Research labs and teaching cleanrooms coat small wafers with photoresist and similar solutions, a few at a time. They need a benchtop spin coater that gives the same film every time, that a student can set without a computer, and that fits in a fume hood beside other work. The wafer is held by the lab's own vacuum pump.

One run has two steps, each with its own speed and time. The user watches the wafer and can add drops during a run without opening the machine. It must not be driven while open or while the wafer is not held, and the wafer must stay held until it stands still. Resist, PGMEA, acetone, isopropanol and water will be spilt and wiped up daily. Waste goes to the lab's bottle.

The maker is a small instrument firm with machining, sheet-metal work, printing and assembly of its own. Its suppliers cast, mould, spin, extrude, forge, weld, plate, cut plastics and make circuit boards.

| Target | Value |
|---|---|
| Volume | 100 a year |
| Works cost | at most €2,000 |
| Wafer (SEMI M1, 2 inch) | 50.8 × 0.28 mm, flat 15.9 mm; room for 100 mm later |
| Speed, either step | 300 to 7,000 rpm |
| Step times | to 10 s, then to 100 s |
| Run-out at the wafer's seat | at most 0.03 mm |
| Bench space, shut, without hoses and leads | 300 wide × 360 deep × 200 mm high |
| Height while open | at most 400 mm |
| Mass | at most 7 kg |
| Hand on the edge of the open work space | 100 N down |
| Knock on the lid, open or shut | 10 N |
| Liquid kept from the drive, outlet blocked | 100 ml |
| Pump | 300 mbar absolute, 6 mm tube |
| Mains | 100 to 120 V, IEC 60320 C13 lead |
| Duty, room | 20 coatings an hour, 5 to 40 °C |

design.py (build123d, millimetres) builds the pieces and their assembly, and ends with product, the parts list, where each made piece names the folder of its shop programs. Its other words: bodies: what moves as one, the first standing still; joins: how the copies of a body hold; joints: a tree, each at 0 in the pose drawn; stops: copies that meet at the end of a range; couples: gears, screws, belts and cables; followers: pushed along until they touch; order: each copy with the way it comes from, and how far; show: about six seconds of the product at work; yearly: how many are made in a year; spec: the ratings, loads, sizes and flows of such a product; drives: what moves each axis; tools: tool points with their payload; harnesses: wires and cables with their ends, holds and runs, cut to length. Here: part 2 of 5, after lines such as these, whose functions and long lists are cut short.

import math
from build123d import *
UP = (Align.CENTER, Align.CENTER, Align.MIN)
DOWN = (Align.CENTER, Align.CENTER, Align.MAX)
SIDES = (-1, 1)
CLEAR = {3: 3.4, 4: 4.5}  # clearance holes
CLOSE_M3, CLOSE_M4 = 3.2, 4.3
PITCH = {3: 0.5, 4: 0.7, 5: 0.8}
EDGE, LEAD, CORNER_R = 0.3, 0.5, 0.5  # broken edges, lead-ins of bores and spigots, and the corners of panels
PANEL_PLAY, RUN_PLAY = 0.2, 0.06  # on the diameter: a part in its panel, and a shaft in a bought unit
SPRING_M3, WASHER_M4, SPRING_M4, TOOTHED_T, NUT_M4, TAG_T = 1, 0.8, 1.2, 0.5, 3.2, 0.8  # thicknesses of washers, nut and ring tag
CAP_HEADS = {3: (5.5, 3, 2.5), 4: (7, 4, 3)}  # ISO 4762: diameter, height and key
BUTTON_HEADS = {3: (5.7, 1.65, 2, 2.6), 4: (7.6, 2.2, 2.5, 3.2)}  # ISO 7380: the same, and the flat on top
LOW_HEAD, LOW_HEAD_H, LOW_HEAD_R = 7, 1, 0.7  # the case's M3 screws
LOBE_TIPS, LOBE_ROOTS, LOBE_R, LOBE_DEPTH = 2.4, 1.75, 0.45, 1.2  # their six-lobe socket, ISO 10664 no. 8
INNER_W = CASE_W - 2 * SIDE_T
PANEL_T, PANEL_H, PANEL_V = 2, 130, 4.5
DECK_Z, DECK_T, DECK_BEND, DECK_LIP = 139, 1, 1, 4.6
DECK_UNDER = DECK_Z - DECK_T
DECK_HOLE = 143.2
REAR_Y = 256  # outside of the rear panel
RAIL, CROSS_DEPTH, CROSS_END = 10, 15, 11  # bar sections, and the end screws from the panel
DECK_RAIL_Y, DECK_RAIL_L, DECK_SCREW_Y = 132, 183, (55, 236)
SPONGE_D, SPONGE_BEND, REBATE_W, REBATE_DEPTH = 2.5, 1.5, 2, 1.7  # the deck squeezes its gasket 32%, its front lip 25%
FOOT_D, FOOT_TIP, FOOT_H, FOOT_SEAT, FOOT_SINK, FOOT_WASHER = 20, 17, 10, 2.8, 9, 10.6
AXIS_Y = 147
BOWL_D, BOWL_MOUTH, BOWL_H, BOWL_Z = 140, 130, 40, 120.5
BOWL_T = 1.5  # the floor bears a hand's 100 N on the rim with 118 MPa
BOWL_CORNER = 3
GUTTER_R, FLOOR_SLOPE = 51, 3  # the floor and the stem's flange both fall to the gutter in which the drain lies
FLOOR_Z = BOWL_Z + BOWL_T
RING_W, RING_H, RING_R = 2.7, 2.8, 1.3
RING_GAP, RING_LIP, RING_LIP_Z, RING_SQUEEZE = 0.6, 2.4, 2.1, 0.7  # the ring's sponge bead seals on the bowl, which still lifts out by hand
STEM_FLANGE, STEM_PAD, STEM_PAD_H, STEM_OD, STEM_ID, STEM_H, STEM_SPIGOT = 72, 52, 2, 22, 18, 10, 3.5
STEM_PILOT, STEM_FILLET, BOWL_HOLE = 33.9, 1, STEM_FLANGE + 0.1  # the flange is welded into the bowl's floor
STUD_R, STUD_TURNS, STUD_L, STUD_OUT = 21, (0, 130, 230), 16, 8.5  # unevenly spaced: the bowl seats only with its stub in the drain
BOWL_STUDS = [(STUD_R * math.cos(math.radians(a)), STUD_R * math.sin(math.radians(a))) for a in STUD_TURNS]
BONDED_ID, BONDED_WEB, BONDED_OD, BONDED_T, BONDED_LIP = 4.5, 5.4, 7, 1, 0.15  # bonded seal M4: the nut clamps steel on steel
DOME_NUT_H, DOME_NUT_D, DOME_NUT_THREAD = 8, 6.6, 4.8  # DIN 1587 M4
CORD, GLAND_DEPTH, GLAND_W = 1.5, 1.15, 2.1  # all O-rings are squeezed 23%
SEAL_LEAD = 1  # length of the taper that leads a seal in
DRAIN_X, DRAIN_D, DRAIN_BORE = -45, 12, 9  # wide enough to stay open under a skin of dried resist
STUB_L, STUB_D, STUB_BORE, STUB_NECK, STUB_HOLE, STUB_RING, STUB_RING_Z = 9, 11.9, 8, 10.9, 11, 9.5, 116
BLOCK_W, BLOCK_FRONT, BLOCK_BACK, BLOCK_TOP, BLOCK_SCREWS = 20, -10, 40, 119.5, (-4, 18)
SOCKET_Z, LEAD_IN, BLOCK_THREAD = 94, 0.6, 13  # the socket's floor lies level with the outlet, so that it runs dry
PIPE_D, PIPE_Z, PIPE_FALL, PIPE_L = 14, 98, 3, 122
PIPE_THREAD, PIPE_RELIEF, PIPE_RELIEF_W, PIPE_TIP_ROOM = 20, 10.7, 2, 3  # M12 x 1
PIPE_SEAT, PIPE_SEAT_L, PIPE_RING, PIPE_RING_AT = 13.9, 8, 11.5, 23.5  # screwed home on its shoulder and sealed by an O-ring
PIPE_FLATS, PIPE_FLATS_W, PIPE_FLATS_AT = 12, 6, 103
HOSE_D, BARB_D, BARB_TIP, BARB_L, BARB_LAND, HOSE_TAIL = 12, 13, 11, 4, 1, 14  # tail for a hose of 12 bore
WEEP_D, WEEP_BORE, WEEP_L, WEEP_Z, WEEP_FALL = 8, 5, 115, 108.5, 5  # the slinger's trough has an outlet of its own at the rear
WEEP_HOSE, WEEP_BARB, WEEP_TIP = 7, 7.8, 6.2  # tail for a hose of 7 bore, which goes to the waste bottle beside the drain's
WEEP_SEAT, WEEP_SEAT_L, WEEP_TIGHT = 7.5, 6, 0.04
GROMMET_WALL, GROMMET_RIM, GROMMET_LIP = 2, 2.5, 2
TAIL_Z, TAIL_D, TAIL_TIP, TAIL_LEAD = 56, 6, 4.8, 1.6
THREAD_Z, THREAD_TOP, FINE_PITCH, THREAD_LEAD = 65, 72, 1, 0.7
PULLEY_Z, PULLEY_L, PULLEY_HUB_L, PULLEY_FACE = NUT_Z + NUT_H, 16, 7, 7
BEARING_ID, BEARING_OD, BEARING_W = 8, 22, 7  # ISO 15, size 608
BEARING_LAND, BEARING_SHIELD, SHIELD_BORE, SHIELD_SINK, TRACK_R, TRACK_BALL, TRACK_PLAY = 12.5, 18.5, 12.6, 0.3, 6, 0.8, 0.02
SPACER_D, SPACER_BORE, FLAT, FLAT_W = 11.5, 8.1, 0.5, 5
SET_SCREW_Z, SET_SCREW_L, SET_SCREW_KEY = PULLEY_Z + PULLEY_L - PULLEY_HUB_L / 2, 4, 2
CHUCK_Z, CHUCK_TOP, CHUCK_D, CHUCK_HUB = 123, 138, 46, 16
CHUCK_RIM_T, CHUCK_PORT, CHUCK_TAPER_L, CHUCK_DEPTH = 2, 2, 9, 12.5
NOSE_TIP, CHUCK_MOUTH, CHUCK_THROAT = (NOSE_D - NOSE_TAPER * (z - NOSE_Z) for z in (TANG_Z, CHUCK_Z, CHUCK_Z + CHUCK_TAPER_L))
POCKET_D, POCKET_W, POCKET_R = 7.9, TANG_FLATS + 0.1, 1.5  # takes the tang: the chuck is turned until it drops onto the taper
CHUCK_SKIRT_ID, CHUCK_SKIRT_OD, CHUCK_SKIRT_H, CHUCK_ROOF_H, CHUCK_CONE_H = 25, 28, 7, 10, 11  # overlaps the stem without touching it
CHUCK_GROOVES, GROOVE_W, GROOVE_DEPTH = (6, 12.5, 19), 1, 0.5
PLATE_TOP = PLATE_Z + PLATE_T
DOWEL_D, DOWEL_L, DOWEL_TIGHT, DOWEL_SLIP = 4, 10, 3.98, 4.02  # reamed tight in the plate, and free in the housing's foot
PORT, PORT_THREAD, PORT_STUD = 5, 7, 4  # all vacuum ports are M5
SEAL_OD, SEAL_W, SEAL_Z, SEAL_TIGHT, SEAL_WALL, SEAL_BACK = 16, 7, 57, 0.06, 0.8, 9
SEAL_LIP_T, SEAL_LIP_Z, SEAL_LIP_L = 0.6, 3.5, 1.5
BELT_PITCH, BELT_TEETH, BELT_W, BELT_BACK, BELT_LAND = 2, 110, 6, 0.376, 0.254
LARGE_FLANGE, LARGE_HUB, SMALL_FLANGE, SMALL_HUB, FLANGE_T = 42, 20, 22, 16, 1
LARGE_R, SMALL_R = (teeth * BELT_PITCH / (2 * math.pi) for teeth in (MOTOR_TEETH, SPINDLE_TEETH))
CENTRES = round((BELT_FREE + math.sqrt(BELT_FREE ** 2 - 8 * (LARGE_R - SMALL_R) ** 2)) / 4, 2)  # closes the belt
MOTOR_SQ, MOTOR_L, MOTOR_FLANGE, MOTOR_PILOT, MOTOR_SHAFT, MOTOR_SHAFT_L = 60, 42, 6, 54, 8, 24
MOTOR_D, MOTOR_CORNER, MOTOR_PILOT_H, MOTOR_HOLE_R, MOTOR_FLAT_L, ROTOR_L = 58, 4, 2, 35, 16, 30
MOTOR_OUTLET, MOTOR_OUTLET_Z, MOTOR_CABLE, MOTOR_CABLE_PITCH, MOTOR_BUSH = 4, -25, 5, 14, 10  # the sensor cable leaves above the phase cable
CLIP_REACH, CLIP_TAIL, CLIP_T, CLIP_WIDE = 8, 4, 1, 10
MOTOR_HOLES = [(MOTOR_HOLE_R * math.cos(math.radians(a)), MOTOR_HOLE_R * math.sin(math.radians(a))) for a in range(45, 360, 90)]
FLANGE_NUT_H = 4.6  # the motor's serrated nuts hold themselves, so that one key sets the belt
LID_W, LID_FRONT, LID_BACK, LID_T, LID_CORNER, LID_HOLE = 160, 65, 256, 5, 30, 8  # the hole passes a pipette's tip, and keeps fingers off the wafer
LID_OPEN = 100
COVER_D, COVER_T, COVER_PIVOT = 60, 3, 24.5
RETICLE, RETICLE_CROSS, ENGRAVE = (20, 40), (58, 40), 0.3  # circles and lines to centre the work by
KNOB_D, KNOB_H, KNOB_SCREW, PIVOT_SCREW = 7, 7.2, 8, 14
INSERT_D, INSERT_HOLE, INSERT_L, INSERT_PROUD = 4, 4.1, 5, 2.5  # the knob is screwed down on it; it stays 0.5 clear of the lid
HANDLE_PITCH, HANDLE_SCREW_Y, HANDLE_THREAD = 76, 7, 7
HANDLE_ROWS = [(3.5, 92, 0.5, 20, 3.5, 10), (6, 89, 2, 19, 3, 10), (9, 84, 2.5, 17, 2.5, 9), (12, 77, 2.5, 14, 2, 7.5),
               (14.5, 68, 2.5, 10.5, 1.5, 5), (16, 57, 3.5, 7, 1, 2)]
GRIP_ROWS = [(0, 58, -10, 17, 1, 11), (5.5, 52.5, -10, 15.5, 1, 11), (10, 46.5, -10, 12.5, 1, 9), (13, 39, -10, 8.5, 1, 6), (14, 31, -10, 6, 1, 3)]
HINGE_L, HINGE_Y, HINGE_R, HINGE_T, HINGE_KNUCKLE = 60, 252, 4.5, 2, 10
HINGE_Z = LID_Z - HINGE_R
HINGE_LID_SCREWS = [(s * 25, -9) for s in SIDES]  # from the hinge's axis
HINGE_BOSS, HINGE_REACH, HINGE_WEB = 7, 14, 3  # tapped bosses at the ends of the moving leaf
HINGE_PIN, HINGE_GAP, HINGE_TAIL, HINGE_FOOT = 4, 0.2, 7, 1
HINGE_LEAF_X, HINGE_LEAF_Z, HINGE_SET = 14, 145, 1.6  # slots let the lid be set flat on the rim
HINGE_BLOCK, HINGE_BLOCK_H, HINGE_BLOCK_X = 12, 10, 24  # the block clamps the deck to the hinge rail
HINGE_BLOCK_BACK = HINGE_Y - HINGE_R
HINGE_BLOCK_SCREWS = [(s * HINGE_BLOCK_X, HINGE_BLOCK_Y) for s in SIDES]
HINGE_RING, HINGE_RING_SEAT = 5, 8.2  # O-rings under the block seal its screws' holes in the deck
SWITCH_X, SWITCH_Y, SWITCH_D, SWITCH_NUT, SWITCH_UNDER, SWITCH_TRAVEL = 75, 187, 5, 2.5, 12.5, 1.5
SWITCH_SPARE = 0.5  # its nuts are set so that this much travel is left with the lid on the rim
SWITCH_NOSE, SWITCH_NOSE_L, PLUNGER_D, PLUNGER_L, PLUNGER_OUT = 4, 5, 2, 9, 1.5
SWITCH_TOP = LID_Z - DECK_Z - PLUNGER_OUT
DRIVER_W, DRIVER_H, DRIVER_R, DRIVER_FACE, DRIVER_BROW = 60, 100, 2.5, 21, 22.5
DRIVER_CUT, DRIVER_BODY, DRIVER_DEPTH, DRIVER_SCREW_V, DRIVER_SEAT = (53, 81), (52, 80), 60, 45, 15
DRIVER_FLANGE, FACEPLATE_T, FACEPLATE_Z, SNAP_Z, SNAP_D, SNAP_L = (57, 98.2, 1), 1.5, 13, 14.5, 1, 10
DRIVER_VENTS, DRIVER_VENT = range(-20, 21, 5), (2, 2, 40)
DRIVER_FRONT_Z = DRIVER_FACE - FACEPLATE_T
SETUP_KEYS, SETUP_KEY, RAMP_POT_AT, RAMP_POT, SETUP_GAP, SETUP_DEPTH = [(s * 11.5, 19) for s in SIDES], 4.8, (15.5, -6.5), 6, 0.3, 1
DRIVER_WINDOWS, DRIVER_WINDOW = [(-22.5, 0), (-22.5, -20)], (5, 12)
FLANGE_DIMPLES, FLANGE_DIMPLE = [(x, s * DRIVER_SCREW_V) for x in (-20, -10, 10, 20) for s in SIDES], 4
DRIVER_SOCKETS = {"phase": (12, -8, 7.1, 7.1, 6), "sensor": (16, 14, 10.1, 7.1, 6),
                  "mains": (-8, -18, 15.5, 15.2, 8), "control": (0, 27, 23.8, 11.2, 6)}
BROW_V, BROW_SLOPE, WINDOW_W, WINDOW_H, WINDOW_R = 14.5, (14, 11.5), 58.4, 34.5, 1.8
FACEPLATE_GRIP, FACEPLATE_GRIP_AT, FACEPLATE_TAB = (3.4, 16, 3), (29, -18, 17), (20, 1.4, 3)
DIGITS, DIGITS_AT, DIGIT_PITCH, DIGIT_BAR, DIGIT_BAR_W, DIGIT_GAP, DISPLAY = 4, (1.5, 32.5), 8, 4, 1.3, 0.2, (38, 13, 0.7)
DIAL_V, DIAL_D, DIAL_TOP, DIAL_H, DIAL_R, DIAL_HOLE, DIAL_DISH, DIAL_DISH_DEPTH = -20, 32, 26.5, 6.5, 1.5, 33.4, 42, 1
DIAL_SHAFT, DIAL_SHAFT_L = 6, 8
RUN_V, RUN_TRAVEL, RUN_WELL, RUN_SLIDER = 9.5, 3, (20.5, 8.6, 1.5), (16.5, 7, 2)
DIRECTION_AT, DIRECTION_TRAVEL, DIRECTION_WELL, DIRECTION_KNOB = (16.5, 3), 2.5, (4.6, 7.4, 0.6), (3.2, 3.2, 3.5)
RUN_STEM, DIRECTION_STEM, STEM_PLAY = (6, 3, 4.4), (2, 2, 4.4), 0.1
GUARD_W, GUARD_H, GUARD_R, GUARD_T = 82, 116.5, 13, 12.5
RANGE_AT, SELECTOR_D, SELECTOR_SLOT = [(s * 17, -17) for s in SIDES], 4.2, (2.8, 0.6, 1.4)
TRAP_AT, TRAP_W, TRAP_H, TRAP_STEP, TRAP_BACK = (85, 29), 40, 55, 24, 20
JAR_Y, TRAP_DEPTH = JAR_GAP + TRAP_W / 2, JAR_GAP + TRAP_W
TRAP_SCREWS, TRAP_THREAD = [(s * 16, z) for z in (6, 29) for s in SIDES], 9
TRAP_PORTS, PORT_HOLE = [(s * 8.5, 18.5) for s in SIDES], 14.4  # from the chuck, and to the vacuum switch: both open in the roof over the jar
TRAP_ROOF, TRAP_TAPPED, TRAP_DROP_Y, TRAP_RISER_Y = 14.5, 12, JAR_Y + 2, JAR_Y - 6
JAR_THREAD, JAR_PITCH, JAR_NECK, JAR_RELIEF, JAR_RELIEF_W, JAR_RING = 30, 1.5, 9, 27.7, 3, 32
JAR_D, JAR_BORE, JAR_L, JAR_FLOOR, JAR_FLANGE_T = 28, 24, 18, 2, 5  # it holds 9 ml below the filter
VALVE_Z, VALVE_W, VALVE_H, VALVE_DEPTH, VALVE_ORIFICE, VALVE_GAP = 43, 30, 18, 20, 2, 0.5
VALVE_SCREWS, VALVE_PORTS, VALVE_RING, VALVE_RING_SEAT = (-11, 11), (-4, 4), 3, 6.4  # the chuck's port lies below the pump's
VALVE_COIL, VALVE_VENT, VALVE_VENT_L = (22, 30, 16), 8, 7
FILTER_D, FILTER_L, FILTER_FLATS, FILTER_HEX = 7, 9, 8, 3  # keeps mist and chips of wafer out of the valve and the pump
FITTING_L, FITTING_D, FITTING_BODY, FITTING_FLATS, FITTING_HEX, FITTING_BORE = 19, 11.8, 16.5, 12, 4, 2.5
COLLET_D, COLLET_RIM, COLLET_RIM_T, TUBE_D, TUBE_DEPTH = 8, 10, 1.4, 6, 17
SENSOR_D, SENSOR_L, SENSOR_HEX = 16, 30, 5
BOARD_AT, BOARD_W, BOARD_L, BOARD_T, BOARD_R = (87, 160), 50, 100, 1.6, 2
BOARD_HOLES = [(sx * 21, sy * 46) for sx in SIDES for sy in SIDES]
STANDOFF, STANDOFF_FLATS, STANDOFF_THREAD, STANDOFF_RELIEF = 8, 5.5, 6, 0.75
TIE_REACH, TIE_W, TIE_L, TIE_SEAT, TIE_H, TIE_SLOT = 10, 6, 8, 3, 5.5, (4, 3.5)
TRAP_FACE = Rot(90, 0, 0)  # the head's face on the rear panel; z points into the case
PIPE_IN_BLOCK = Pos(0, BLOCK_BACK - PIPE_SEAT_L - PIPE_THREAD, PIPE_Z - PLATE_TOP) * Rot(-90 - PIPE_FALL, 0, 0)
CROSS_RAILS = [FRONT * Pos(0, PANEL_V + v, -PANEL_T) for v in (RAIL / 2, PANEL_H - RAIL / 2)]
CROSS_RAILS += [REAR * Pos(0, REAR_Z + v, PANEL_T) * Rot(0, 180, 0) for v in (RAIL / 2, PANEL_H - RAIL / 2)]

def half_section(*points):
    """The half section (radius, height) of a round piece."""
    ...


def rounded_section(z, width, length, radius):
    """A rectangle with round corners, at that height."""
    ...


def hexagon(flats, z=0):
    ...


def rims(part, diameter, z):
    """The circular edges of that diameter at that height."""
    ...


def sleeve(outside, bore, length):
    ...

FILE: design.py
def make_trap_head():
    passage, (chuck, pump) = (PORT - PITCH[PORT]) / 2, (VALVE_Z + z for z in VALVE_PORTS)
    with BuildPart() as head:  # the origin is the middle of its lower edge on the rear panel
        with BuildSketch(Plane.YZ):
            Polygon((0, 0), (TRAP_DEPTH, 0), (TRAP_DEPTH, TRAP_STEP), (TRAP_BACK, TRAP_STEP), (TRAP_BACK, TRAP_H), (0, TRAP_H), align=None)
        extrude(amount=TRAP_W / 2, both=True)
        with Locations((0, JAR_Y)):
            Hole(JAR_THREAD / 2, TRAP_TAPPED)
            Hole((JAR_THREAD - JAR_PITCH) / 2, TRAP_ROOF)
        for x, z in TRAP_PORTS:
            with Locations(TRAP_FACE * Pos(x, z)):
                Hole(PORT / 2, PORT_THREAD)
                Hole(passage, TRAP_DROP_Y + passage)
            with Locations((x, TRAP_DROP_Y)):
                Hole(CLEAR[3] / 2, z)
        with Locations((0, TRAP_RISER_Y, TRAP_ROOF)):  # from the filter up to the valve
            Hole(PORT / 2, PORT_THREAD)
            Hole(passage, chuck + passage - TRAP_ROOF)
        with Locations(TRAP_FACE):
            with Locations((0, chuck)):
                Hole(VALVE_ORIFICE / 2, TRAP_RISER_Y)
            with Locations((0, pump, -TRAP_BACK)):
                Hole(PORT / 2, PORT_THREAD)
                Hole(VALVE_ORIFICE / 2)
            with Locations(*TRAP_SCREWS, *[(x, VALVE_Z) for x in VALVE_SCREWS]):
                Hole(3 / 2, TRAP_THREAD)
    return head.part


def make_trap_jar():
    bore, body, flange, relief, thread = (d / 2 for d in (JAR_BORE, JAR_D, TRAP_W, JAR_RELIEF, JAR_THREAD))
    with BuildPart() as jar:  # the origin lies in the flange's sealing face; the knurl on its rim is drawn smooth
        revolve(half_section(
            (0, -JAR_L), (body, -JAR_L), (body, -JAR_FLANGE_T), (flange, -JAR_FLANGE_T), (flange, 0), (relief, 0), (relief, JAR_RELIEF_W),
            (thread, JAR_RELIEF_W), (thread, JAR_NECK), (bore, JAR_NECK), (bore, JAR_FLOOR - JAR_L), (0, JAR_FLOOR - JAR_L)), Axis.Z)
        chamfer(rims(jar, JAR_THREAD, JAR_NECK) + rims(jar, JAR_D, -JAR_L), 2 * LEAD)
        with BuildSketch():
            Circle(JAR_RING / 2 + GLAND_W)
            Circle(JAR_RING / 2, mode=Mode.SUBTRACT)
        extrude(amount=-GLAND_DEPTH, mode=Mode.SUBTRACT)
    return jar.part


def make_chuck():
    top, hub, rim = CHUCK_TOP - CHUCK_Z, CHUCK_HUB / 2, CHUCK_D / 2
    inside, skirt, port = CHUCK_SKIRT_ID / 2, CHUCK_SKIRT_OD / 2, CHUCK_PORT / 2
    with BuildPart() as chuck:  # wafer chuck for 50.8: the wafer overhangs 2.4 a side
        revolve(half_section(
            (CHUCK_MOUTH / 2, 0), (hub, 0), (hub, CHUCK_ROOF_H), (inside, CHUCK_ROOF_H), (inside, CHUCK_SKIRT_H),
            (skirt, CHUCK_SKIRT_H), (skirt, CHUCK_CONE_H), (rim, top - CHUCK_RIM_T), (rim, top),
            (port, top), (port, CHUCK_TAPER_L), (CHUCK_THROAT / 2, CHUCK_TAPER_L)), Axis.Z)
        chamfer(rims(chuck, CHUCK_D, top) + rims(chuck, CHUCK_HUB, 0), EDGE)
        with BuildSketch(Plane.XY.offset(top)):
            for radius in reversed(CHUCK_GROOVES):
                Circle(radius + GROOVE_W / 2)
                Circle(radius - GROOVE_W / 2, mode=Mode.SUBTRACT)
            for turn in (0, 90):
                Rectangle(2 * CHUCK_GROOVES[-1], GROOVE_W, rotation=turn)
        extrude(amount=-GROOVE_DEPTH, mode=Mode.SUBTRACT)
        with BuildSketch() as pocket:  # takes the spindle's tang
            Circle(POCKET_D / 2)
            Rectangle(POCKET_W, CHUCK_HUB, mode=Mode.INTERSECT)
            fillet(pocket.vertices(), POCKET_R)
        extrude(amount=CHUCK_DEPTH, mode=Mode.SUBTRACT)
    return chuck.part


# ---------------------------------------------------------------- Bowl and drain


def make_bowl():
    wall, slope = BOWL_D / 2, math.tan(math.radians(FLOOR_SLOPE))
    foot, foot_in = (wall, (wall - GUTTER_R) * slope), (wall - BOWL_T, BOWL_T + (wall - BOWL_T - GUTTER_R) * slope)
    brim, brim_in = (wall, BOWL_H), (wall - BOWL_T, BOWL_H - BOWL_T)
    with BuildPart() as bowl:
        with BuildSketch(Plane.XZ) as section:
            Polygon((0, 0), (GUTTER_R, 0), foot, brim, (BOWL_MOUTH / 2, BOWL_H), (BOWL_MOUTH / 2, BOWL_H - BOWL_T),
                    brim_in, foot_in, (GUTTER_R, BOWL_T), (0, BOWL_T), align=None)
            for corner, radius in ((foot, BOWL_CORNER), (foot_in, BOWL_CORNER - BOWL_T), (brim, BOWL_CORNER), (brim_in, BOWL_CORNER - BOWL_T)):
                fillet(section.vertices().sort_by_distance(corner)[0], radius)
        revolve(axis=Axis.Z)
        Hole(BOWL_HOLE / 2)
        with Locations((DRAIN_X, 0)):
            Hole(STUB_HOLE / 2, 2 * BOWL_T)
    return bowl.part


def make_protector_stem():
    # The flange's rim is as thick as the bowl's floor, and is TIG-welded flush with it on a copper backing.
    spigot, flange = STEM_PILOT / 2, STEM_FLANGE / 2
    with BuildPart() as stem:
        revolve(half_section(
            (STEM_ID / 2, -STEM_SPIGOT), (spigot, -STEM_SPIGOT), (spigot, -BOWL_T), (flange, -BOWL_T), (flange, 0),
            (STEM_PAD / 2, STEM_PAD_H), (STEM_OD / 2, STEM_PAD_H), (STEM_OD / 2, STEM_H), (STEM_ID / 2, STEM_H)), Axis.Z)
        chamfer(rims(stem, STEM_PILOT, -STEM_SPIGOT) + rims(stem, STEM_OD, STEM_H), LEAD)
        fillet(rims(stem, STEM_OD, STEM_PAD_H), STEM_FILLET)
        with Locations(*BOWL_STUDS):
            Hole(CLOSE_M4 / 2)
    return stem.part


def make_drain_stub():
    # The neck lies flush in the bowl's floor and is welded to it.
    shank, bore, ring = STUB_D / 2, STUB_BORE / 2, STUB_RING_Z - FLOOR_Z
    root = DRAIN_D / 2 - GLAND_DEPTH
    with BuildPart() as stub:
        revolve(half_section(
            (bore, 0), (bore, -STUB_L), (shank - LEAD, -STUB_L), (shank, SEAL_LEAD - STUB_L),
            (shank, ring - GLAND_W / 2), (root, ring - GLAND_W / 2), (root, ring + GLAND_W / 2), (shank, ring + GLAND_W / 2),
            (shank, -BOWL_T), (STUB_NECK / 2, -BOWL_T), (STUB_NECK / 2, 0)), Axis.Z)
    return stub.part


def make_drain_block():
    top, seat, mouth = BLOCK_TOP - PLATE_TOP, PIPE_D / 2, PIPE_THREAD + PIPE_SEAT_L
    bore, core, thread, start = DRAIN_BORE / 2, (DRAIN_D - FINE_PITCH) / 2, DRAIN_D / 2, -PIPE_IN_BLOCK.position.Y
    tapped, lead = -1.5 * FINE_PITCH, LEAD_IN / math.tan(math.radians(30))
    with BuildPart() as outlet:
        revolve(half_section(
            (0, start), (bore, start), (bore, -PIPE_TIP_ROOM), (core, -PIPE_TIP_ROOM), (core, tapped), (thread, tapped),
            (thread, PIPE_THREAD), (seat, PIPE_THREAD), (seat, mouth - lead), (seat + 2 * LEAD_IN, mouth + lead), (0, mouth + lead)), Axis.Z)
    with BuildPart() as block:  # bare metal: it bonds the drain pipe to the earthed drive plate
        with Locations((0, (BLOCK_FRONT + BLOCK_BACK) / 2)):
            Box(BLOCK_W, BLOCK_BACK - BLOCK_FRONT, top, align=UP)
        with Locations((0, 0, top)):
            CounterSinkHole(DRAIN_D / 2, DRAIN_D / 2 + LEAD_IN, BLOCK_TOP - SOCKET_Z, 60)
        with Locations(PIPE_IN_BLOCK):
            add(outlet.part, mode=Mode.SUBTRACT)
        with Locations(*[(0, y) for y in BLOCK_SCREWS]):
            Hole(4 / 2, BLOCK_THREAD)
    return block.part


def make_drain_pipe():
    bore, thread, relief, seat, tube, tail, barb = (d / 2 for d in (DRAIN_BORE, DRAIN_D, PIPE_RELIEF, PIPE_SEAT, PIPE_D, HOSE_D, BARB_D))
    run_out, seat_end, crest = PIPE_THREAD - PIPE_RELIEF_W, PIPE_THREAD + PIPE_SEAT_L + 1, PIPE_L - BARB_L
    with BuildPart() as pipe:
        revolve(half_section(
            (bore, 0), (thread - THREAD_LEAD, 0), (thread, THREAD_LEAD), (thread, run_out), (relief, run_out), (relief, PIPE_THREAD),
            (seat, PIPE_THREAD), (seat, seat_end), (tube, seat_end), (tube, PIPE_L - HOSE_TAIL), (tail, PIPE_L - HOSE_TAIL),
            (tail, crest - BARB_LAND), (barb, crest - BARB_LAND), (barb, crest), (BARB_TIP / 2, PIPE_L), (bore, PIPE_L)), Axis.Z)
        with BuildSketch(Plane.XY.offset(PIPE_RING_AT)):
            Circle(PIPE_D)
            Circle(tube - GLAND_DEPTH, mode=Mode.SUBTRACT)
        extrude(amount=GLAND_W / 2, both=True, mode=Mode.SUBTRACT)
        with Locations(*[(s * (PIPE_FLATS + PIPE_D) / 2, 0, PIPE_FLATS_AT) for s in SIDES]):
            Box(PIPE_D, PIPE_D, PIPE_FLATS_W, mode=Mode.SUBTRACT)  # spanner flats
    return pipe.part


def make_weep_pipe():
    bore, seat, tube, turned = WEEP_BORE / 2, (WEEP_SEAT + WEEP_TIGHT) / 2, WEEP_D / 2, WEEP_SEAT_L + 1
    tail, barb, crest = WEEP_HOSE / 2, WEEP_BARB / 2, WEEP_L - BARB_L
    with BuildPart() as pipe:
        revolve(half_section(
            (bore, 0), (seat, 0), (seat, turned), (tube, turned), (tube, WEEP_L - HOSE_TAIL), (tail, WEEP_L - HOSE_TAIL),
            (tail, crest - BARB_LAND), (barb, crest - BARB_LAND), (barb, crest), (WEEP_TIP / 2, WEEP_L), (bore, WEEP_L)), Axis.Z)
        chamfer(rims(pipe, 2 * seat, 0), LEAD)
    return pipe.part


# ---------------------------------------------------------------- Lid


LID_SCREWS = [(s * HANDLE_PITCH / 2, LID_FRONT + HANDLE_SCREW_Y - AXIS_Y) for s in SIDES]
LID_SCREWS += [(x, HINGE_Y + y - AXIS_Y) for x, y in HINGE_LID_SCREWS]


def make_lid():
    with BuildPart() as lid:  # the origin lies over the spindle
        with BuildSketch() as outline:
            with Locations((0, (LID_FRONT + LID_BACK) / 2 - AXIS_Y)):
                Rectangle(LID_W, LID_BACK - LID_FRONT)
            chamfer(outline.vertices(), LID_CORNER)
        extrude(amount=LID_T)
        Hole(LID_HOLE / 2)
        with Locations((0, COVER_PIVOT)):
            Hole(CLOSE_M3 / 2)
        with Locations(*LID_SCREWS):
            Hole(CLEAR[4] / 2)
    return lid.part


def make_centre_cover():
    with BuildPart() as cover:
        Cylinder(COVER_D / 2, COVER_T, align=UP)
        with BuildSketch(Plane.XY.offset(COVER_T)):
            for diameter in reversed(RETICLE):
                Circle((diameter + ENGRAVE) / 2)
                Circle((diameter - ENGRAVE) / 2, mode=Mode.SUBTRACT)
            Rectangle(RETICLE_CROSS[0], ENGRAVE)
            Rectangle(ENGRAVE, RETICLE_CROSS[1])
        extrude(amount=-ENGRAVE, mode=Mode.SUBTRACT)
        with Locations((0, COVER_PIVOT)):
            Hole(CLOSE_M3 / 2)
        with Locations((0, -COVER_PIVOT)):
            Hole(INSERT_HOLE / 2)
    return cover.part


def make_cover_knob():
    with BuildPart() as knob:
        Cylinder(KNOB_D / 2, KNOB_H, align=UP)
        chamfer(rims(knob, KNOB_D, KNOB_H), EDGE)
        Hole(CLOSE_M3 / 2)
        Hole(INSERT_HOLE / 2, INSERT_PROUD)
    return knob.part


def make_hinge_block():
    with BuildPart() as block:  # the origin is the middle of its lower rear edge
        Box(HINGE_L, HINGE_BLOCK, HINGE_BLOCK_H, align=(Align.CENTER, Align.MAX, Align.MIN))
        with Locations(*[(x, y - HINGE_BLOCK_BACK) for x, y in HINGE_BLOCK_SCREWS]):
            Hole(CLEAR[4] / 2)
            Hole(HINGE_RING_SEAT / 2, GLAND_DEPTH)
        with Locations(*[Pos(s * HINGE_LEAF_X, 0, HINGE_LEAF_Z - DECK_Z) * Rot(90, 0, 0) for s in SIDES]):
            Hole(4 / 2)
    return block.part


# ---------------------------------------------------------------- Sequence board


def make_sequence_board():
    with BuildPart() as board:
        with BuildSketch():
            RectangleRounded(BOARD_W, BOARD_L, BOARD_R)
            with Locations(*BOARD_HOLES):
                Circle(CLOSE_M3 / 2, mode=Mode.SUBTRACT)
        extrude(amount=BOARD_T)
    return board.part


# ---------------------------------------------------------------- Standard parts


def make_screw(size, length, head, high, key, crown=0):
    """A socket screw; crown is the flat on top of a button head."""
    with BuildPart() as screw:
        if crown:
            with BuildSketch(Plane.XZ):
                with BuildLine():
                    Polyline((crown / 2, high), (0, high), (0, 0), (head / 2, 0), (head / 2, 0.15 * high))
                    RadiusArc((crown / 2, high), (head / 2, 0.15 * high), 0.6 * head)
                make_face()
            revolve(axis=Axis.Z)
        else:
            Cylinder(head / 2, high, align=UP)
            fillet(rims(screw, head, high), size / 10)
        Cylinder(size / 2, length, align=DOWN)
        chamfer(rims(screw, size, -length), 0.12 * size)
        extrude(hexagon(key, high), amount=-0.4 * size, mode=Mode.SUBTRACT)
    return screw.part


def make_cap_screw(size, length):
    return make_screw(size, length, *CAP_HEADS[size])


def make_button_screw(size, length):
    return make_screw(size, length, *BUTTON_HEADS[size])


def make_low_screw(length):
    with BuildPart() as screw:
        Cylinder(LOW_HEAD / 2, LOW_HEAD_H, align=UP)
        fillet(rims(screw, LOW_HEAD, LOW_HEAD_H), LOW_HEAD_R)
        Cylinder(3 / 2, length, align=DOWN)
        chamfer(rims(screw, 3, -length), EDGE)
        with BuildSketch(Plane.XY.offset(LOW_HEAD_H)):
            Circle(LOBE_TIPS / 2)
            with PolarLocations(LOBE_ROOTS / 2 + LOBE_R, 6):
                Circle(LOBE_R, mode=Mode.SUBTRACT)
        extrude(amount=-LOBE_DEPTH, mode=Mode.SUBTRACT)
    return screw.part


def make_nut(size, flats, high, collar=0):
    with BuildPart() as nut:
        Cylinder(0.58 * flats, high, align=UP)
        chamfer(nut.edges().filter_by(GeomType.CIRCLE), 0.07 * flats)
        extrude(hexagon(flats), amount=high, mode=Mode.INTERSECT)
        if collar:
            Cylinder(0.47 * flats, high + collar, align=UP)
        Hole(size / 2)
    return nut.part


def make_flange_nut():
    flats, flange, rim = 7, 10, 0.8
    with BuildPart() as nut:  # the teeth under the flange are left off
        add(make_nut(4, flats, FLANGE_NUT_H))
        Cylinder(flange / 2, rim, align=UP)
        with Locations((0, 0, rim)):
            Cone(flange / 2, flats / 2 - EDGE, rim, align=UP)
        Hole(4 / 2)
    return nut.part


def make_dome_nut():
    with BuildPart() as nut:
        add(make_nut(4, 7, NUT_M4))
        Cylinder(DOME_NUT_D / 2, DOME_NUT_H - DOME_NUT_D / 2, align=UP)
        with Locations((0, 0, DOME_NUT_H)):
            Sphere(DOME_NUT_D / 2, arc_size1=0, align=DOWN)
        Hole(4 / 2, DOME_NUT_THREAD)
    return nut.part


def make_stud():
    with BuildPart() as stud:
        Cylinder(4 / 2, STUD_L, align=DOWN)
        chamfer(rims(stud, 4, -STUD_L), LEAD)
    return stud.part


def make_bonded_lip():
    bore, web = BONDED_ID / 2, BONDED_WEB / 2
    with BuildPart() as lip:
        revolve(half_section((bore, -BONDED_LIP), (web, 0), (web, BONDED_T), (bore, BONDED_T + BONDED_LIP)), Axis.Z)
    return lip.part


def make_o_ring(bore):
    with BuildPart() as ring:
        Torus((bore + CORD) / 2, CORD / 2)
    return ring.part


def make_dowel():
    with BuildPart() as pin:
        Cylinder(DOWEL_D / 2, DOWEL_L, align=UP)
        chamfer(pin.edges().filter_by(GeomType.CIRCLE), EDGE)
    return pin.part


def make_bearing_inner():
    with BuildPart() as ring:
        add(sleeve(BEARING_LAND, BEARING_ID, BEARING_W))
        with Locations((0, 0, BEARING_W / 2)):
            Torus(TRACK_R, TRACK_BALL)  # the balls in their track
    return ring.part


def make_bearing_outer():
    with BuildPart() as ring:
        add(sleeve(BEARING_OD, SHIELD_BORE, BEARING_W))
        with Locations((0, 0, 0), (0, 0, BEARING_W)):
            Cylinder(BEARING_SHIELD / 2, 2 * SHIELD_SINK, mode=Mode.SUBTRACT)  # the shields lie back
        with Locations((0, 0, BEARING_W / 2)):
            Torus(TRACK_R, TRACK_BALL + TRACK_PLAY, mode=Mode.SUBTRACT)
    return ring.part


def make_wave_washer(outside, bore, thick, fitted):
    wave, turns = (fitted - thick) / 2, [math.radians(10 * i) for i in range(36)]
    inner, outer = (Edge.make_spline([(r * math.cos(a), r * math.sin(a), wave + wave * math.cos(3 * a)) for a in turns], periodic=True) for r in (bore / 2, outside / 2))
    with BuildPart() as washer:
        extrude(Face.make_surface_from_curves(inner, outer), amount=thick, dir=(0, 0, 1))
    return washer.part


def make_circlip():
    outer, lug, width, hole, gap = 11.5, 4.2, 2.5, 2, 5.1
    reach, across = outer - lug + hole, gap / 2 + hole
    turn = math.asin(across / reach)
    with BuildPart() as ring:
        with BuildSketch():
            Circle(outer + width)
            with Locations((0, -0.2 * width)):
                Circle(outer - 0.8 * width, mode=Mode.SUBTRACT)
            with Locations(Rot(0, 0, math.degrees(turn)) * Pos(-gap / 4, -outer)):
                Rectangle(2 * hole + gap / 2, 2 * lug)
            mirror(about=Plane.YZ)
            Circle(outer, mode=Mode.INTERSECT)
            Rectangle(gap, 2 * outer, align=(Align.CENTER, Align.MAX), mode=Mode.SUBTRACT)
            with Locations(*[(s * across, -reach * math.cos(turn)) for s in SIDES]):
                Circle(hole / 2, mode=Mode.SUBTRACT)
        extrude(amount=1)
    return ring.part


def make_seal_case():
    with BuildPart() as case:
        add(sleeve(SEAL_OD + SEAL_TIGHT, SEAL_BACK, SEAL_W))
        chamfer(rims(case, SEAL_OD + SEAL_TIGHT, 0), EDGE)
        for z, high in ((SEAL_WALL, SEAL_LIP_T), (2 * SEAL_WALL + SEAL_LIP_T, SEAL_W)):  # the lip is clamped between two webs
            with Locations((0, 0, z)):
                Cylinder(SEAL_OD / 2 - SEAL_WALL, high, align=UP, mode=Mode.SUBTRACT)
    return case.part


def make_lip_seal():
    shaft, web, rim, top = TAIL_D / 2, SEAL_BACK / 2, SEAL_OD / 2 - SEAL_WALL, SEAL_LIP_Z + SEAL_LIP_L
    with BuildPart() as lip:  # it is turned toward the air, which presses it on
        revolve(half_section(
            (web - SEAL_LIP_T, SEAL_WALL), (rim, SEAL_WALL), (rim, SEAL_WALL + SEAL_LIP_T), (web, SEAL_WALL + SEAL_LIP_T),
            (shaft + SEAL_LIP_T, SEAL_LIP_Z), (shaft + SEAL_LIP_T, top), (shaft, top), (shaft, SEAL_LIP_Z)), Axis.Z)
    return lip.part


def make_foot():
    with BuildPart() as foot:
        Cone(FOOT_TIP / 2, FOOT_D / 2, FOOT_H, align=DOWN)
        fillet(foot.edges().group_by(Axis.Z)[0], 1.1)
        Hole(CLOSE_M4 / 2)
        with Locations((0, 0, -FOOT_SEAT)):
            Cylinder(FOOT_SINK / 2, FOOT_H, align=DOWN, mode=Mode.SUBTRACT)
            Cylinder(FOOT_WASHER / 2, 1, align=UP, mode=Mode.SUBTRACT)
    return foot.part


def make_grommet(bore):
    with BuildPart() as grommet:  # the origin lies in the panel's outer face
        with Locations((0, 0, GROMMET_LIP / 2), (0, 0, -PANEL_T - GROMMET_LIP / 2)):
            Cylinder(bore / 2 + GROMMET_WALL + GROMMET_RIM, GROMMET_LIP)
        fillet(grommet.edges().filter_by(GeomType.CIRCLE), 0.4 * GROMMET_LIP)
        Cylinder(bore / 2 + GROMMET_WALL, PANEL_T, align=DOWN)
        Hole(bore / 2)
        fillet(rims(grommet, bore, GROMMET_LIP) + rims(grommet, bore, -PANEL_T - GROMMET_LIP), 0.2 * GROMMET_LIP)
    return grommet.part


def make_edge_ring():
    with BuildPart() as ring:  # the origin lies in the middle of the deck's thickness
        with BuildSketch(Plane.XZ):
            with Locations((BOWL_D / 2 + RING_GAP, 0)):
                RectangleRounded(RING_W, 2 * RING_H + DECK_T, RING_R, align=(Align.MIN, Align.CENTER))
            with Locations((BOWL_D / 2 - RING_SQUEEZE, RING_LIP_Z)):
                Circle(RING_LIP / 2, align=(Align.MIN, Align.CENTER))
            with Locations((DECK_HOLE / 2, 0)):
                Rectangle(RING_W, DECK_T, align=(Align.MIN, Align.CENTER), mode=Mode.SUBTRACT)
        revolve(axis=Axis.Z)
    return ring.part

def make_deck_gasket():
    side, back, level = (INNER_W - REBATE_W) / 2, REAR_Y - PANEL_T - REBATE_W / 2, DECK_UNDER - REBATE_DEPTH / 2
    nose = DECK_RAIL_Y - (DECK_RAIL_L + REBATE_DEPTH) / 2
    front = (CROSS_RAILS[1] * Pos(0, (RAIL - REBATE_DEPTH) / 2, -REBATE_W / 2)).position
    corners = [(back, level), (nose, level), (front.Y, front.Z)]
    with BuildPart() as gasket:  # it lies against side plates and panels, and dips round the deck rails' noses to pass under the deck's lip
        with BuildLine() as loop:
            FilletPolyline(*[(s * side, y, z) for s in SIDES for y, z in corners[::s]], radius=SPONGE_BEND, close=True)
        with BuildSketch(Plane.YZ):
            with Locations(corners[0]):
                Circle(SPONGE_D / 2)
        sweep(path=loop.wire())
    return gasket.part


def make_fitting():
    with BuildPart() as fitting:
        Cylinder(FITTING_D / 2, FITTING_BODY, align=UP)
        chamfer(rims(fitting, FITTING_D, FITTING_BODY), LEAD)
        extrude(hexagon(FITTING_FLATS), amount=FITTING_HEX)
        Cylinder(PORT / 2, PORT_STUD, align=DOWN)
        Cylinder(COLLET_D / 2, FITTING_L, align=UP)
        with Locations((0, 0, FITTING_L)):
            Cylinder(COLLET_RIM / 2, COLLET_RIM_T, align=DOWN)  # release collar
            Hole((TUBE_D + PANEL_PLAY) / 2, TUBE_DEPTH)
        Hole(FITTING_BORE / 2)
    return fitting.part


def make_cable_clip():
    outside = MOTOR_CABLE / 2 + CLIP_T
    with BuildPart() as clip:
        with BuildSketch(Plane.XZ):
            with Locations((-CLIP_REACH, 0)):
                Rectangle(CLIP_REACH + CLIP_TAIL, 2 * CLIP_T, align=(Align.MIN, Align.MIN))
                with Locations((0, outside)):
                    Circle(outside)
                    Circle(MOTOR_CABLE / 2, mode=Mode.SUBTRACT)
        extrude(amount=CLIP_WIDE / 2, both=True)
        Hole(CLEAR[3] / 2)
    return clip.part


def make_tie_mount():
    with BuildPart() as mount:  # the origin lies under the screw; the wires run along y, over the bridge
        with BuildSketch():
            Circle(TIE_L / 2)
            Rectangle(TIE_W, TIE_REACH, align=(Align.CENTER, Align.MIN))
        extrude(amount=TIE_SEAT)
        with Locations((0, TIE_REACH)):
            Box(TIE_W, TIE_L, TIE_H, align=UP)
            fillet(mount.edges().filter_by(Axis.X).group_by(Axis.Z)[-1], 1)
            Box(TIE_W, *TIE_SLOT, align=UP, mode=Mode.SUBTRACT)
        Hole(CLOSE_M3 / 2)
    return mount.part


def make_toothed_washer():
    outside, teeth, gap = 8, 8, (1.8, 1.2)
    with BuildPart() as washer:  # pressed flat
        with BuildSketch():
            Circle(outside / 2)
            Circle(CLOSE_M4 / 2, mode=Mode.SUBTRACT)
            with PolarLocations(outside / 2, teeth):
                Rectangle(*gap, mode=Mode.SUBTRACT)
        extrude(amount=TOOTHED_T)
    return washer.part


def make_spring_washer(outside, bore, thick):
    gap, slant = 0.2, 30
    with BuildPart() as washer:  # pressed flat
        add(sleeve(outside, bore, thick))
        with Locations(Pos(outside / 2, 0, thick / 2) * Rot(slant, 0, 0)):
            Box(outside / 2, gap, outside, mode=Mode.SUBTRACT)
    return washer.part


def make_standoff():
    with BuildPart() as standoff:
        Cylinder(0.59 * STANDOFF_FLATS, STANDOFF, align=UP)
        chamfer(standoff.edges().filter_by(GeomType.CIRCLE), 0.08 * STANDOFF_FLATS)
        extrude(Rot(0, 0, 30) * hexagon(STANDOFF_FLATS), amount=STANDOFF, mode=Mode.INTERSECT)
        Cylinder(3 / 2 - 0.65 * PITCH[3], STANDOFF_RELIEF, align=DOWN)
        with Locations((0, 0, -STANDOFF_RELIEF)):
            Cylinder(3 / 2, STANDOFF_THREAD - STANDOFF_RELIEF, align=DOWN)
        chamfer(rims(standoff, 3, -STANDOFF_THREAD), EDGE)
        with Locations((0, 0, STANDOFF)):
            Hole(3 / 2, STANDOFF_THREAD)
    return standoff.part


# ---------------------------------------------------------------- Bought drive parts


def make_motor_case():
    with BuildPart() as motor:  # the origin is the middle of the mounting face
        extrude(rounded_section(0, MOTOR_SQ, MOTOR_SQ, MOTOR_CORNER), amount=-MOTOR_FLANGE)
        Cylinder(MOTOR_D / 2, MOTOR_L, align=DOWN)
        fillet(rims(motor, MOTOR_D, -MOTOR_L), MOTOR_CORNER)
        Cylinder(MOTOR_PILOT / 2, MOTOR_PILOT_H, align=UP)
        with BuildSketch(Plane.YZ):  # cable bushes
            with Locations((0, MOTOR_OUTLET_Z)):
                with GridLocations(0, MOTOR_CABLE_PITCH, 1, 2):
                    Circle(MOTOR_BUSH / 2)
        extrude(amount=-MOTOR_SQ / 2 - MOTOR_OUTLET)
        with Locations(*MOTOR_HOLES):
            Hole(CLEAR[4] / 2)
        Hole((MOTOR_SHAFT + RUN_PLAY) / 2, ROTOR_L)
    return motor.part


def make_motor_shaft():
    with BuildPart() as shaft:
        with Locations((0, 0, MOTOR_SHAFT_L)):
            Cylinder(MOTOR_SHAFT / 2, MOTOR_SHAFT_L + ROTOR_L, align=DOWN)
            chamfer(rims(shaft, MOTOR_SHAFT, MOTOR_SHAFT_L), EDGE)
            with Locations((MOTOR_SHAFT / 2, 0)):
                Box(2 * FLAT, MOTOR_SHAFT, MOTOR_FLAT_L, align=DOWN, mode=Mode.SUBTRACT)
    return shaft.part


def make_pulley(teeth, flange, hub):
    tips = teeth * BELT_PITCH / (2 * math.pi) - BELT_LAND
    with BuildSketch() as groove:
        Polygon((0.3, 0.65), (-0.75, 0.56), (-0.75, -0.56), (0.3, -0.65), align=None)
    with BuildPart() as pulley:
        with BuildSketch(Plane.XY.offset(PULLEY_HUB_L + FLANGE_T)):
            Circle(tips)
            with PolarLocations(tips, teeth):
                add(groove.sketch, mode=Mode.SUBTRACT)
        extrude(amount=PULLEY_FACE)
        with Locations((0, 0, PULLEY_HUB_L), (0, 0, PULLEY_L - FLANGE_T)):
            Cylinder(flange / 2, FLANGE_T, align=UP)
        Cylinder(hub / 2, PULLEY_HUB_L, align=UP)
        Hole(MOTOR_SHAFT / 2)
        with Locations(*[Pos(0, 0, PULLEY_HUB_L / 2) * Rot(0, 0, turn) * Rot(0, 90, 0) for turn in (0, 90)]):
            Cylinder(4 / 2, hub, align=UP, mode=Mode.SUBTRACT)
    return pulley.part


def make_set_screw():
    with BuildPart() as screw:
        Cylinder(4 / 2, SET_SCREW_L, align=DOWN)
        chamfer(rims(screw, 4, -SET_SCREW_L), LEAD)
        extrude(hexagon(SET_SCREW_KEY), amount=-SET_SCREW_L / 2, mode=Mode.SUBTRACT)
    return screw.part


def make_belt():
    # The motor's pulley lies at the origin, the spindle's along +x.
    lean = math.asin((LARGE_R - SMALL_R) / CENTRES)
    run, wrap = CENTRES * math.cos(lean), math.pi / 2 + lean

    def point(along, out):
        """So far along the pitch line from the far side of the large pulley, and so far outside it."""
        side, along = math.copysign(1, along), abs(along)
        straight = min(max(along - LARGE_R * wrap, 0), run)
        if straight < run:
            turn, radius, centre = min(along / LARGE_R, wrap), LARGE_R + out, (straight * math.cos(lean), -straight * math.sin(lean))
        else:
            turn, radius, centre = wrap + (along - LARGE_R * wrap - run) / SMALL_R, SMALL_R + out, (CENTRES, 0)
        return centre[0] - radius * math.cos(turn), side * (centre[1] + radius * math.sin(turn))

    tooth = [(-0.68, 0), (-0.4, 0.7), (0.4, 0.7), (0.68, 0)]
    first, second = point(LARGE_R * wrap, BELT_BACK), point(LARGE_R * wrap + run, BELT_BACK)
    with BuildPart() as belt:
        with BuildSketch():
            with BuildLine():
                Line(first, second)
                ThreePointArc(second, (CENTRES + SMALL_R + BELT_BACK, 0), (second[0], -second[1]))
                Line((second[0], -second[1]), (first[0], -first[1]))
                ThreePointArc((first[0], -first[1]), (-LARGE_R - BELT_BACK, 0), first)
            make_face()
            inside = [point((k + 0.5 - BELT_TEETH / 2) * BELT_PITCH + u, -BELT_LAND - depth) for k in range(BELT_TEETH) for u, depth in tooth]
            Polygon(*reversed(inside), align=None, mode=Mode.SUBTRACT)
        extrude(amount=BELT_W / 2, both=True)
    return belt.part


def make_vacuum_valve():
    with BuildPart() as valve:  # drawn with current, as under the shut lid: pump joined to chuck, and without armature or vent passage
        Box(VALVE_W, VALVE_H, VALVE_DEPTH, align=UP)
        with Locations((0, VALVE_H / 2, VALVE_DEPTH)):
            Box(*VALVE_COIL, align=(Align.CENTER, Align.MIN, Align.MAX))
        with Locations(Pos(-VALVE_W / 2, 0, VALVE_DEPTH / 2) * Rot(0, -90, 0)):
            Cylinder(VALVE_VENT / 2, VALVE_VENT_L, align=UP)
        with Locations(*[(0, y) for y in VALVE_PORTS]):
            Hole(VALVE_RING_SEAT / 2, GLAND_DEPTH)
            Hole(VALVE_ORIFICE / 2, VALVE_DEPTH / 2)
        with Locations(Pos(0, 0, VALVE_DEPTH / 2) * Rot(90, 0, 0)):
            Hole(VALVE_ORIFICE, VALVE_PORTS[1] + VALVE_ORIFICE)
        with Locations(*[(x, 0) for x in VALVE_SCREWS]):
            Hole(CLEAR[3] / 2)
    return valve.part


def make_vacuum_filter():
    with BuildPart() as element:  # its pores are drawn as one bore
        Cylinder(FILTER_D / 2, FILTER_L, align=UP)
        extrude(hexagon(FILTER_FLATS), amount=FILTER_HEX)
        Cylinder(PORT / 2, PORT_STUD, align=DOWN)
        Hole(FITTING_BORE / 2)
    return element.part


def make_vacuum_switch():
    with BuildPart() as switch:
        extrude(hexagon(FITTING_FLATS), amount=SENSOR_HEX)
        with Locations((0, 0, SENSOR_HEX)):
            Cylinder(SENSOR_D / 2, SENSOR_L - SENSOR_HEX, align=UP)
        chamfer(rims(switch, SENSOR_D, SENSOR_L), 2 * LEAD)
        Cylinder(PORT / 2, PORT_STUD, align=DOWN)
        Hole(VALVE_ORIFICE / 2, SENSOR_HEX)
    return switch.part


# ---------------------------------------------------------------- Bought lid parts


def level_section(z, length, front, back, front_r, back_r):
    with BuildSketch(Plane.XY.offset(z), mode=Mode.PRIVATE) as section:
        with Locations((0, front)):
            Rectangle(length, back - front, align=(Align.CENTER, Align.MIN))
        fillet(section.vertices().group_by(Axis.Y)[0], front_r)
        fillet(section.vertices().group_by(Axis.Y)[-1], back_r)
    return section.sketch


def make_handle():
    outside, grip = ([level_section(*row) for row in rows] for rows in (HANDLE_ROWS, GRIP_ROWS))
    with BuildPart() as handle:  # a cup pull, open to the front; the origin lies on the lid's front edge
        loft(outside)
        extrude(outside[0], amount=-HANDLE_ROWS[0][0])
        loft(grip, mode=Mode.SUBTRACT)
        with Locations(*[(s * HANDLE_PITCH / 2, HANDLE_SCREW_Y) for s in SIDES]):
            Hole(4 / 2, HANDLE_THREAD)
    return handle.part


def make_hinge_fixed_leaf():
    barrel, drop = HINGE_L - 2 * (HINGE_KNUCKLE + HINGE_GAP), HINGE_Z - DECK_Z - HINGE_FOOT
    with BuildPart() as leaf:  # the origin lies on the axis
        with Locations((0, (HINGE_T - 2 * HINGE_R) / 2, 0)):
            Box(barrel, HINGE_T, drop, align=DOWN)
            with Locations((0, 0, -drop)):
                Box(HINGE_L, HINGE_T, drop - HINGE_R - HINGE_GAP, align=UP)
        Cylinder(HINGE_R, barrel, rotation=(0, 90, 0))
        Cylinder(HINGE_PIN / 2, HINGE_L, rotation=(0, 90, 0))
        with BuildSketch(Plane.XZ):
            with Locations(*[(s * HINGE_LEAF_X, HINGE_LEAF_Z - HINGE_Z) for s in SIDES]):
                SlotCenterToCenter(HINGE_SET, CLOSE_M4, rotation=90)
        extrude(amount=HINGE_R, mode=Mode.SUBTRACT)
    return leaf.part


def make_hinge_moving_leaf():
    wide = HINGE_REACH - HINGE_R - HINGE_GAP
    with BuildPart() as leaf:
        with Locations((0, -HINGE_REACH, HINGE_R)):
            Box(HINGE_L, wide, HINGE_WEB, align=(Align.CENTER, Align.MIN, Align.MAX))
            with GridLocations(HINGE_L - HINGE_KNUCKLE, 0, 2, 1):
                Box(HINGE_KNUCKLE, wide, HINGE_BOSS, align=(Align.CENTER, Align.MIN, Align.MAX))
        fillet(leaf.edges().filter_by(Axis.Z).group_by(Axis.Y)[0].group_by(SortBy.LENGTH)[-1], 1)
        with GridLocations(HINGE_L - HINGE_KNUCKLE, 0, 2, 1):
            Cylinder(HINGE_R, HINGE_KNUCKLE, rotation=(0, 90, 0))
            with Locations((0, 0, HINGE_R)):
                Box(HINGE_KNUCKLE, 2 * HINGE_R, HINGE_R, align=(Align.CENTER, Align.MAX, Align.MAX))
            with Locations(Rot(LID_OPEN, 0, 0) * Pos(0, HINGE_T - HINGE_R)):  # tails that stop on the fixed leaf
                Box(HINGE_KNUCKLE, HINGE_T, HINGE_TAIL, align=(Align.CENTER, Align.MIN, Align.MAX))
        Cylinder((HINGE_PIN + RUN_PLAY) / 2, HINGE_L, rotation=(0, 90, 0), mode=Mode.SUBTRACT)
        with Locations(*HINGE_LID_SCREWS):
            Hole(4 / 2)
    return leaf.part


def make_lid_switch():
    with BuildPart() as switch:  # the origin lies on the deck
        Cylinder(SWITCH_NOSE / 2, SWITCH_TOP, align=UP)
        with Locations((0, 0, -SWITCH_UNDER)):
            Cylinder(SWITCH_D / 2, SWITCH_UNDER + SWITCH_TOP - SWITCH_NOSE_L, align=UP)
        with Locations((0, 0, SWITCH_TOP)):
            Hole((PLUNGER_D + RUN_PLAY) / 2, PLUNGER_L - PLUNGER_OUT + SWITCH_SPARE)
    return switch.part


def make_lid_plunger():
    with BuildPart() as plunger:
        Cylinder(PLUNGER_D / 2, PLUNGER_L, align=DOWN)
        fillet(rims(plunger, PLUNGER_D, 0), 0.3 * PLUNGER_D)
    return plunger.part


# ---------------------------------------------------------------- Bought controls

FACEPLATE_SNAPS = [Pos(s * DRIVER_FLANGE[0] / 2, DIAL_V, SNAP_Z) * Rot(90, 0, 0) for s in SIDES]


def make_driver_case():
    with BuildPart() as case:
        extrude(rounded_section(GUARD_T, *DRIVER_FLANGE), amount=DRIVER_FRONT_Z - GUARD_T)
        with Locations((0, 0, GUARD_T)):
            Box(*DRIVER_BODY, GUARD_T + DRIVER_DEPTH, align=DOWN)
        with Locations(*[(0, s * DRIVER_SCREW_V, DRIVER_FRONT_Z) for s in SIDES]):
            CounterBoreHole(CLEAR[4] / 2, BUTTON_HEADS[4][0] / 2 + LEAD, DRIVER_FRONT_Z - DRIVER_SEAT)
        with Locations((0, DIAL_V, DRIVER_FACE)):
            Hole((DIAL_SHAFT + RUN_PLAY) / 2, DIAL_SHAFT_L)
        with Locations((0, RUN_V, DRIVER_FRONT_Z)):
            Box(*Vector(RUN_STEM) + (RUN_TRAVEL, STEM_PLAY, STEM_PLAY), align=DOWN, mode=Mode.SUBTRACT)
        with Locations((*DIRECTION_AT, DRIVER_FRONT_Z)):
            Box(*Vector(DIRECTION_STEM) + (STEM_PLAY, DIRECTION_TRAVEL, STEM_PLAY), align=DOWN, mode=Mode.SUBTRACT)
        with Locations(*[(x, s * DRIVER_BODY[1] / 2, -DRIVER_DEPTH / 2) for x in DRIVER_VENTS for s in SIDES]):
            Box(*DRIVER_VENT, mode=Mode.SUBTRACT)
        with Locations(*FACEPLATE_SNAPS):
            Cylinder(SNAP_D / 2, SNAP_L, mode=Mode.SUBTRACT)
        with BuildSketch(Plane.XY.offset(DRIVER_FRONT_Z)):
            for places, diameter in ((SETUP_KEYS, SETUP_KEY), ([RAMP_POT_AT], RAMP_POT)):
                with Locations(*places):
                    Circle(diameter / 2 + SETUP_GAP)
                    Circle(diameter / 2, mode=Mode.SUBTRACT)
            with Locations(RAMP_POT_AT):
                for turn in (0, 90):
                    Rectangle(*SELECTOR_SLOT[:2], rotation=turn)
            with Locations(*DRIVER_WINDOWS):
                Rectangle(*DRIVER_WINDOW)
            with Locations(*FLANGE_DIMPLES):
                Circle(FLANGE_DIMPLE / 2)
        extrude(amount=-SETUP_DEPTH, mode=Mode.SUBTRACT)
        for x, v, *size in DRIVER_SOCKETS.values():
            with Locations((x, v, -DRIVER_DEPTH)):
                Box(*size, align=UP, mode=Mode.SUBTRACT)
    return case.part


def window_outline():
    with BuildSketch(Plane.XY.offset(DRIVER_BROW), mode=Mode.PRIVATE) as outline:
        with Locations((0, BROW_V)):
            Rectangle(WINDOW_W, WINDOW_H, align=(Align.CENTER, Align.MIN))
        fillet(outline.vertices().group_by(Axis.Y)[-1], WINDOW_R)
    return outline.sketch


def make_driver_faceplate():
    (crest, foot), (grip_x, *grip_at) = BROW_SLOPE, FACEPLATE_GRIP_AT
    with BuildPart() as plate:
        extrude(rounded_section(FACEPLATE_Z, DRIVER_W, DRIVER_H, DRIVER_R), amount=DRIVER_BROW - FACEPLATE_Z)
        with BuildSketch(Plane.YZ):  # the face steps down below the display
            Polygon((crest, DRIVER_BROW), (-DRIVER_H, DRIVER_BROW), (-DRIVER_H, DRIVER_FACE), (foot, DRIVER_FACE), align=None)
        extrude(amount=DRIVER_W, both=True, mode=Mode.SUBTRACT)
        with Locations(*[(s * grip_x, *grip_at) for s in SIDES]):
            Box(*FACEPLATE_GRIP)
        with Locations((0, -DRIVER_H / 2, grip_at[1])):
            Box(*FACEPLATE_TAB)
        extrude(rounded_section(0, *DRIVER_FLANGE), amount=DRIVER_FRONT_Z, mode=Mode.SUBTRACT)
        with Locations(*FACEPLATE_SNAPS):
            Cylinder(SNAP_D / 2, SNAP_L)
        extrude(window_outline(), amount=-FACEPLATE_T, mode=Mode.SUBTRACT)
        with Locations((0, DIAL_V, DRIVER_FACE)):
            Cone(DIAL_HOLE / 2, DIAL_DISH / 2, DIAL_DISH_DEPTH, align=DOWN, mode=Mode.SUBTRACT)
            Hole(DIAL_HOLE / 2)
        with BuildSketch():
            with Locations((0, RUN_V)):
                RectangleRounded(*RUN_WELL)
            with Locations(DIRECTION_AT):
                RectangleRounded(*DIRECTION_WELL)
        extrude(amount=DRIVER_BROW, mode=Mode.SUBTRACT)
    return plate.part


def digit_segments():
    """The pointed bars of the seven-segment lamps."""
    tip, half = DIGIT_BAR / 2 - DIGIT_GAP, DIGIT_BAR_W / 2
    bar = [(tip, 0), (tip - half, half), (half - tip, half), (-tip, 0), (half - tip, -half), (tip - half, -half)]
    with BuildSketch(Plane.XY.offset(DRIVER_BROW), mode=Mode.PRIVATE) as bars:
        with Locations(DIGITS_AT), GridLocations(DIGIT_PITCH, 0, DIGITS, 1):
            with GridLocations(0, DIGIT_BAR, 1, 3):
                Polygon(*bar)
            with GridLocations(DIGIT_BAR, DIGIT_BAR, 2, 2):
                Polygon(*bar, rotation=90)
    return bars.sketch


def make_driver_display():
    with BuildPart() as display:
        extrude(digit_segments(), amount=-FACEPLATE_T)
        with Locations((*DIGITS_AT, DRIVER_BROW - FACEPLATE_T)):
            Box(*DISPLAY, align=UP)
    return display.part


def make_driver_window():
    with BuildPart() as window:
        extrude(window_outline(), amount=-FACEPLATE_T)
        add(make_driver_display(), mode=Mode.SUBTRACT)
    return window.part
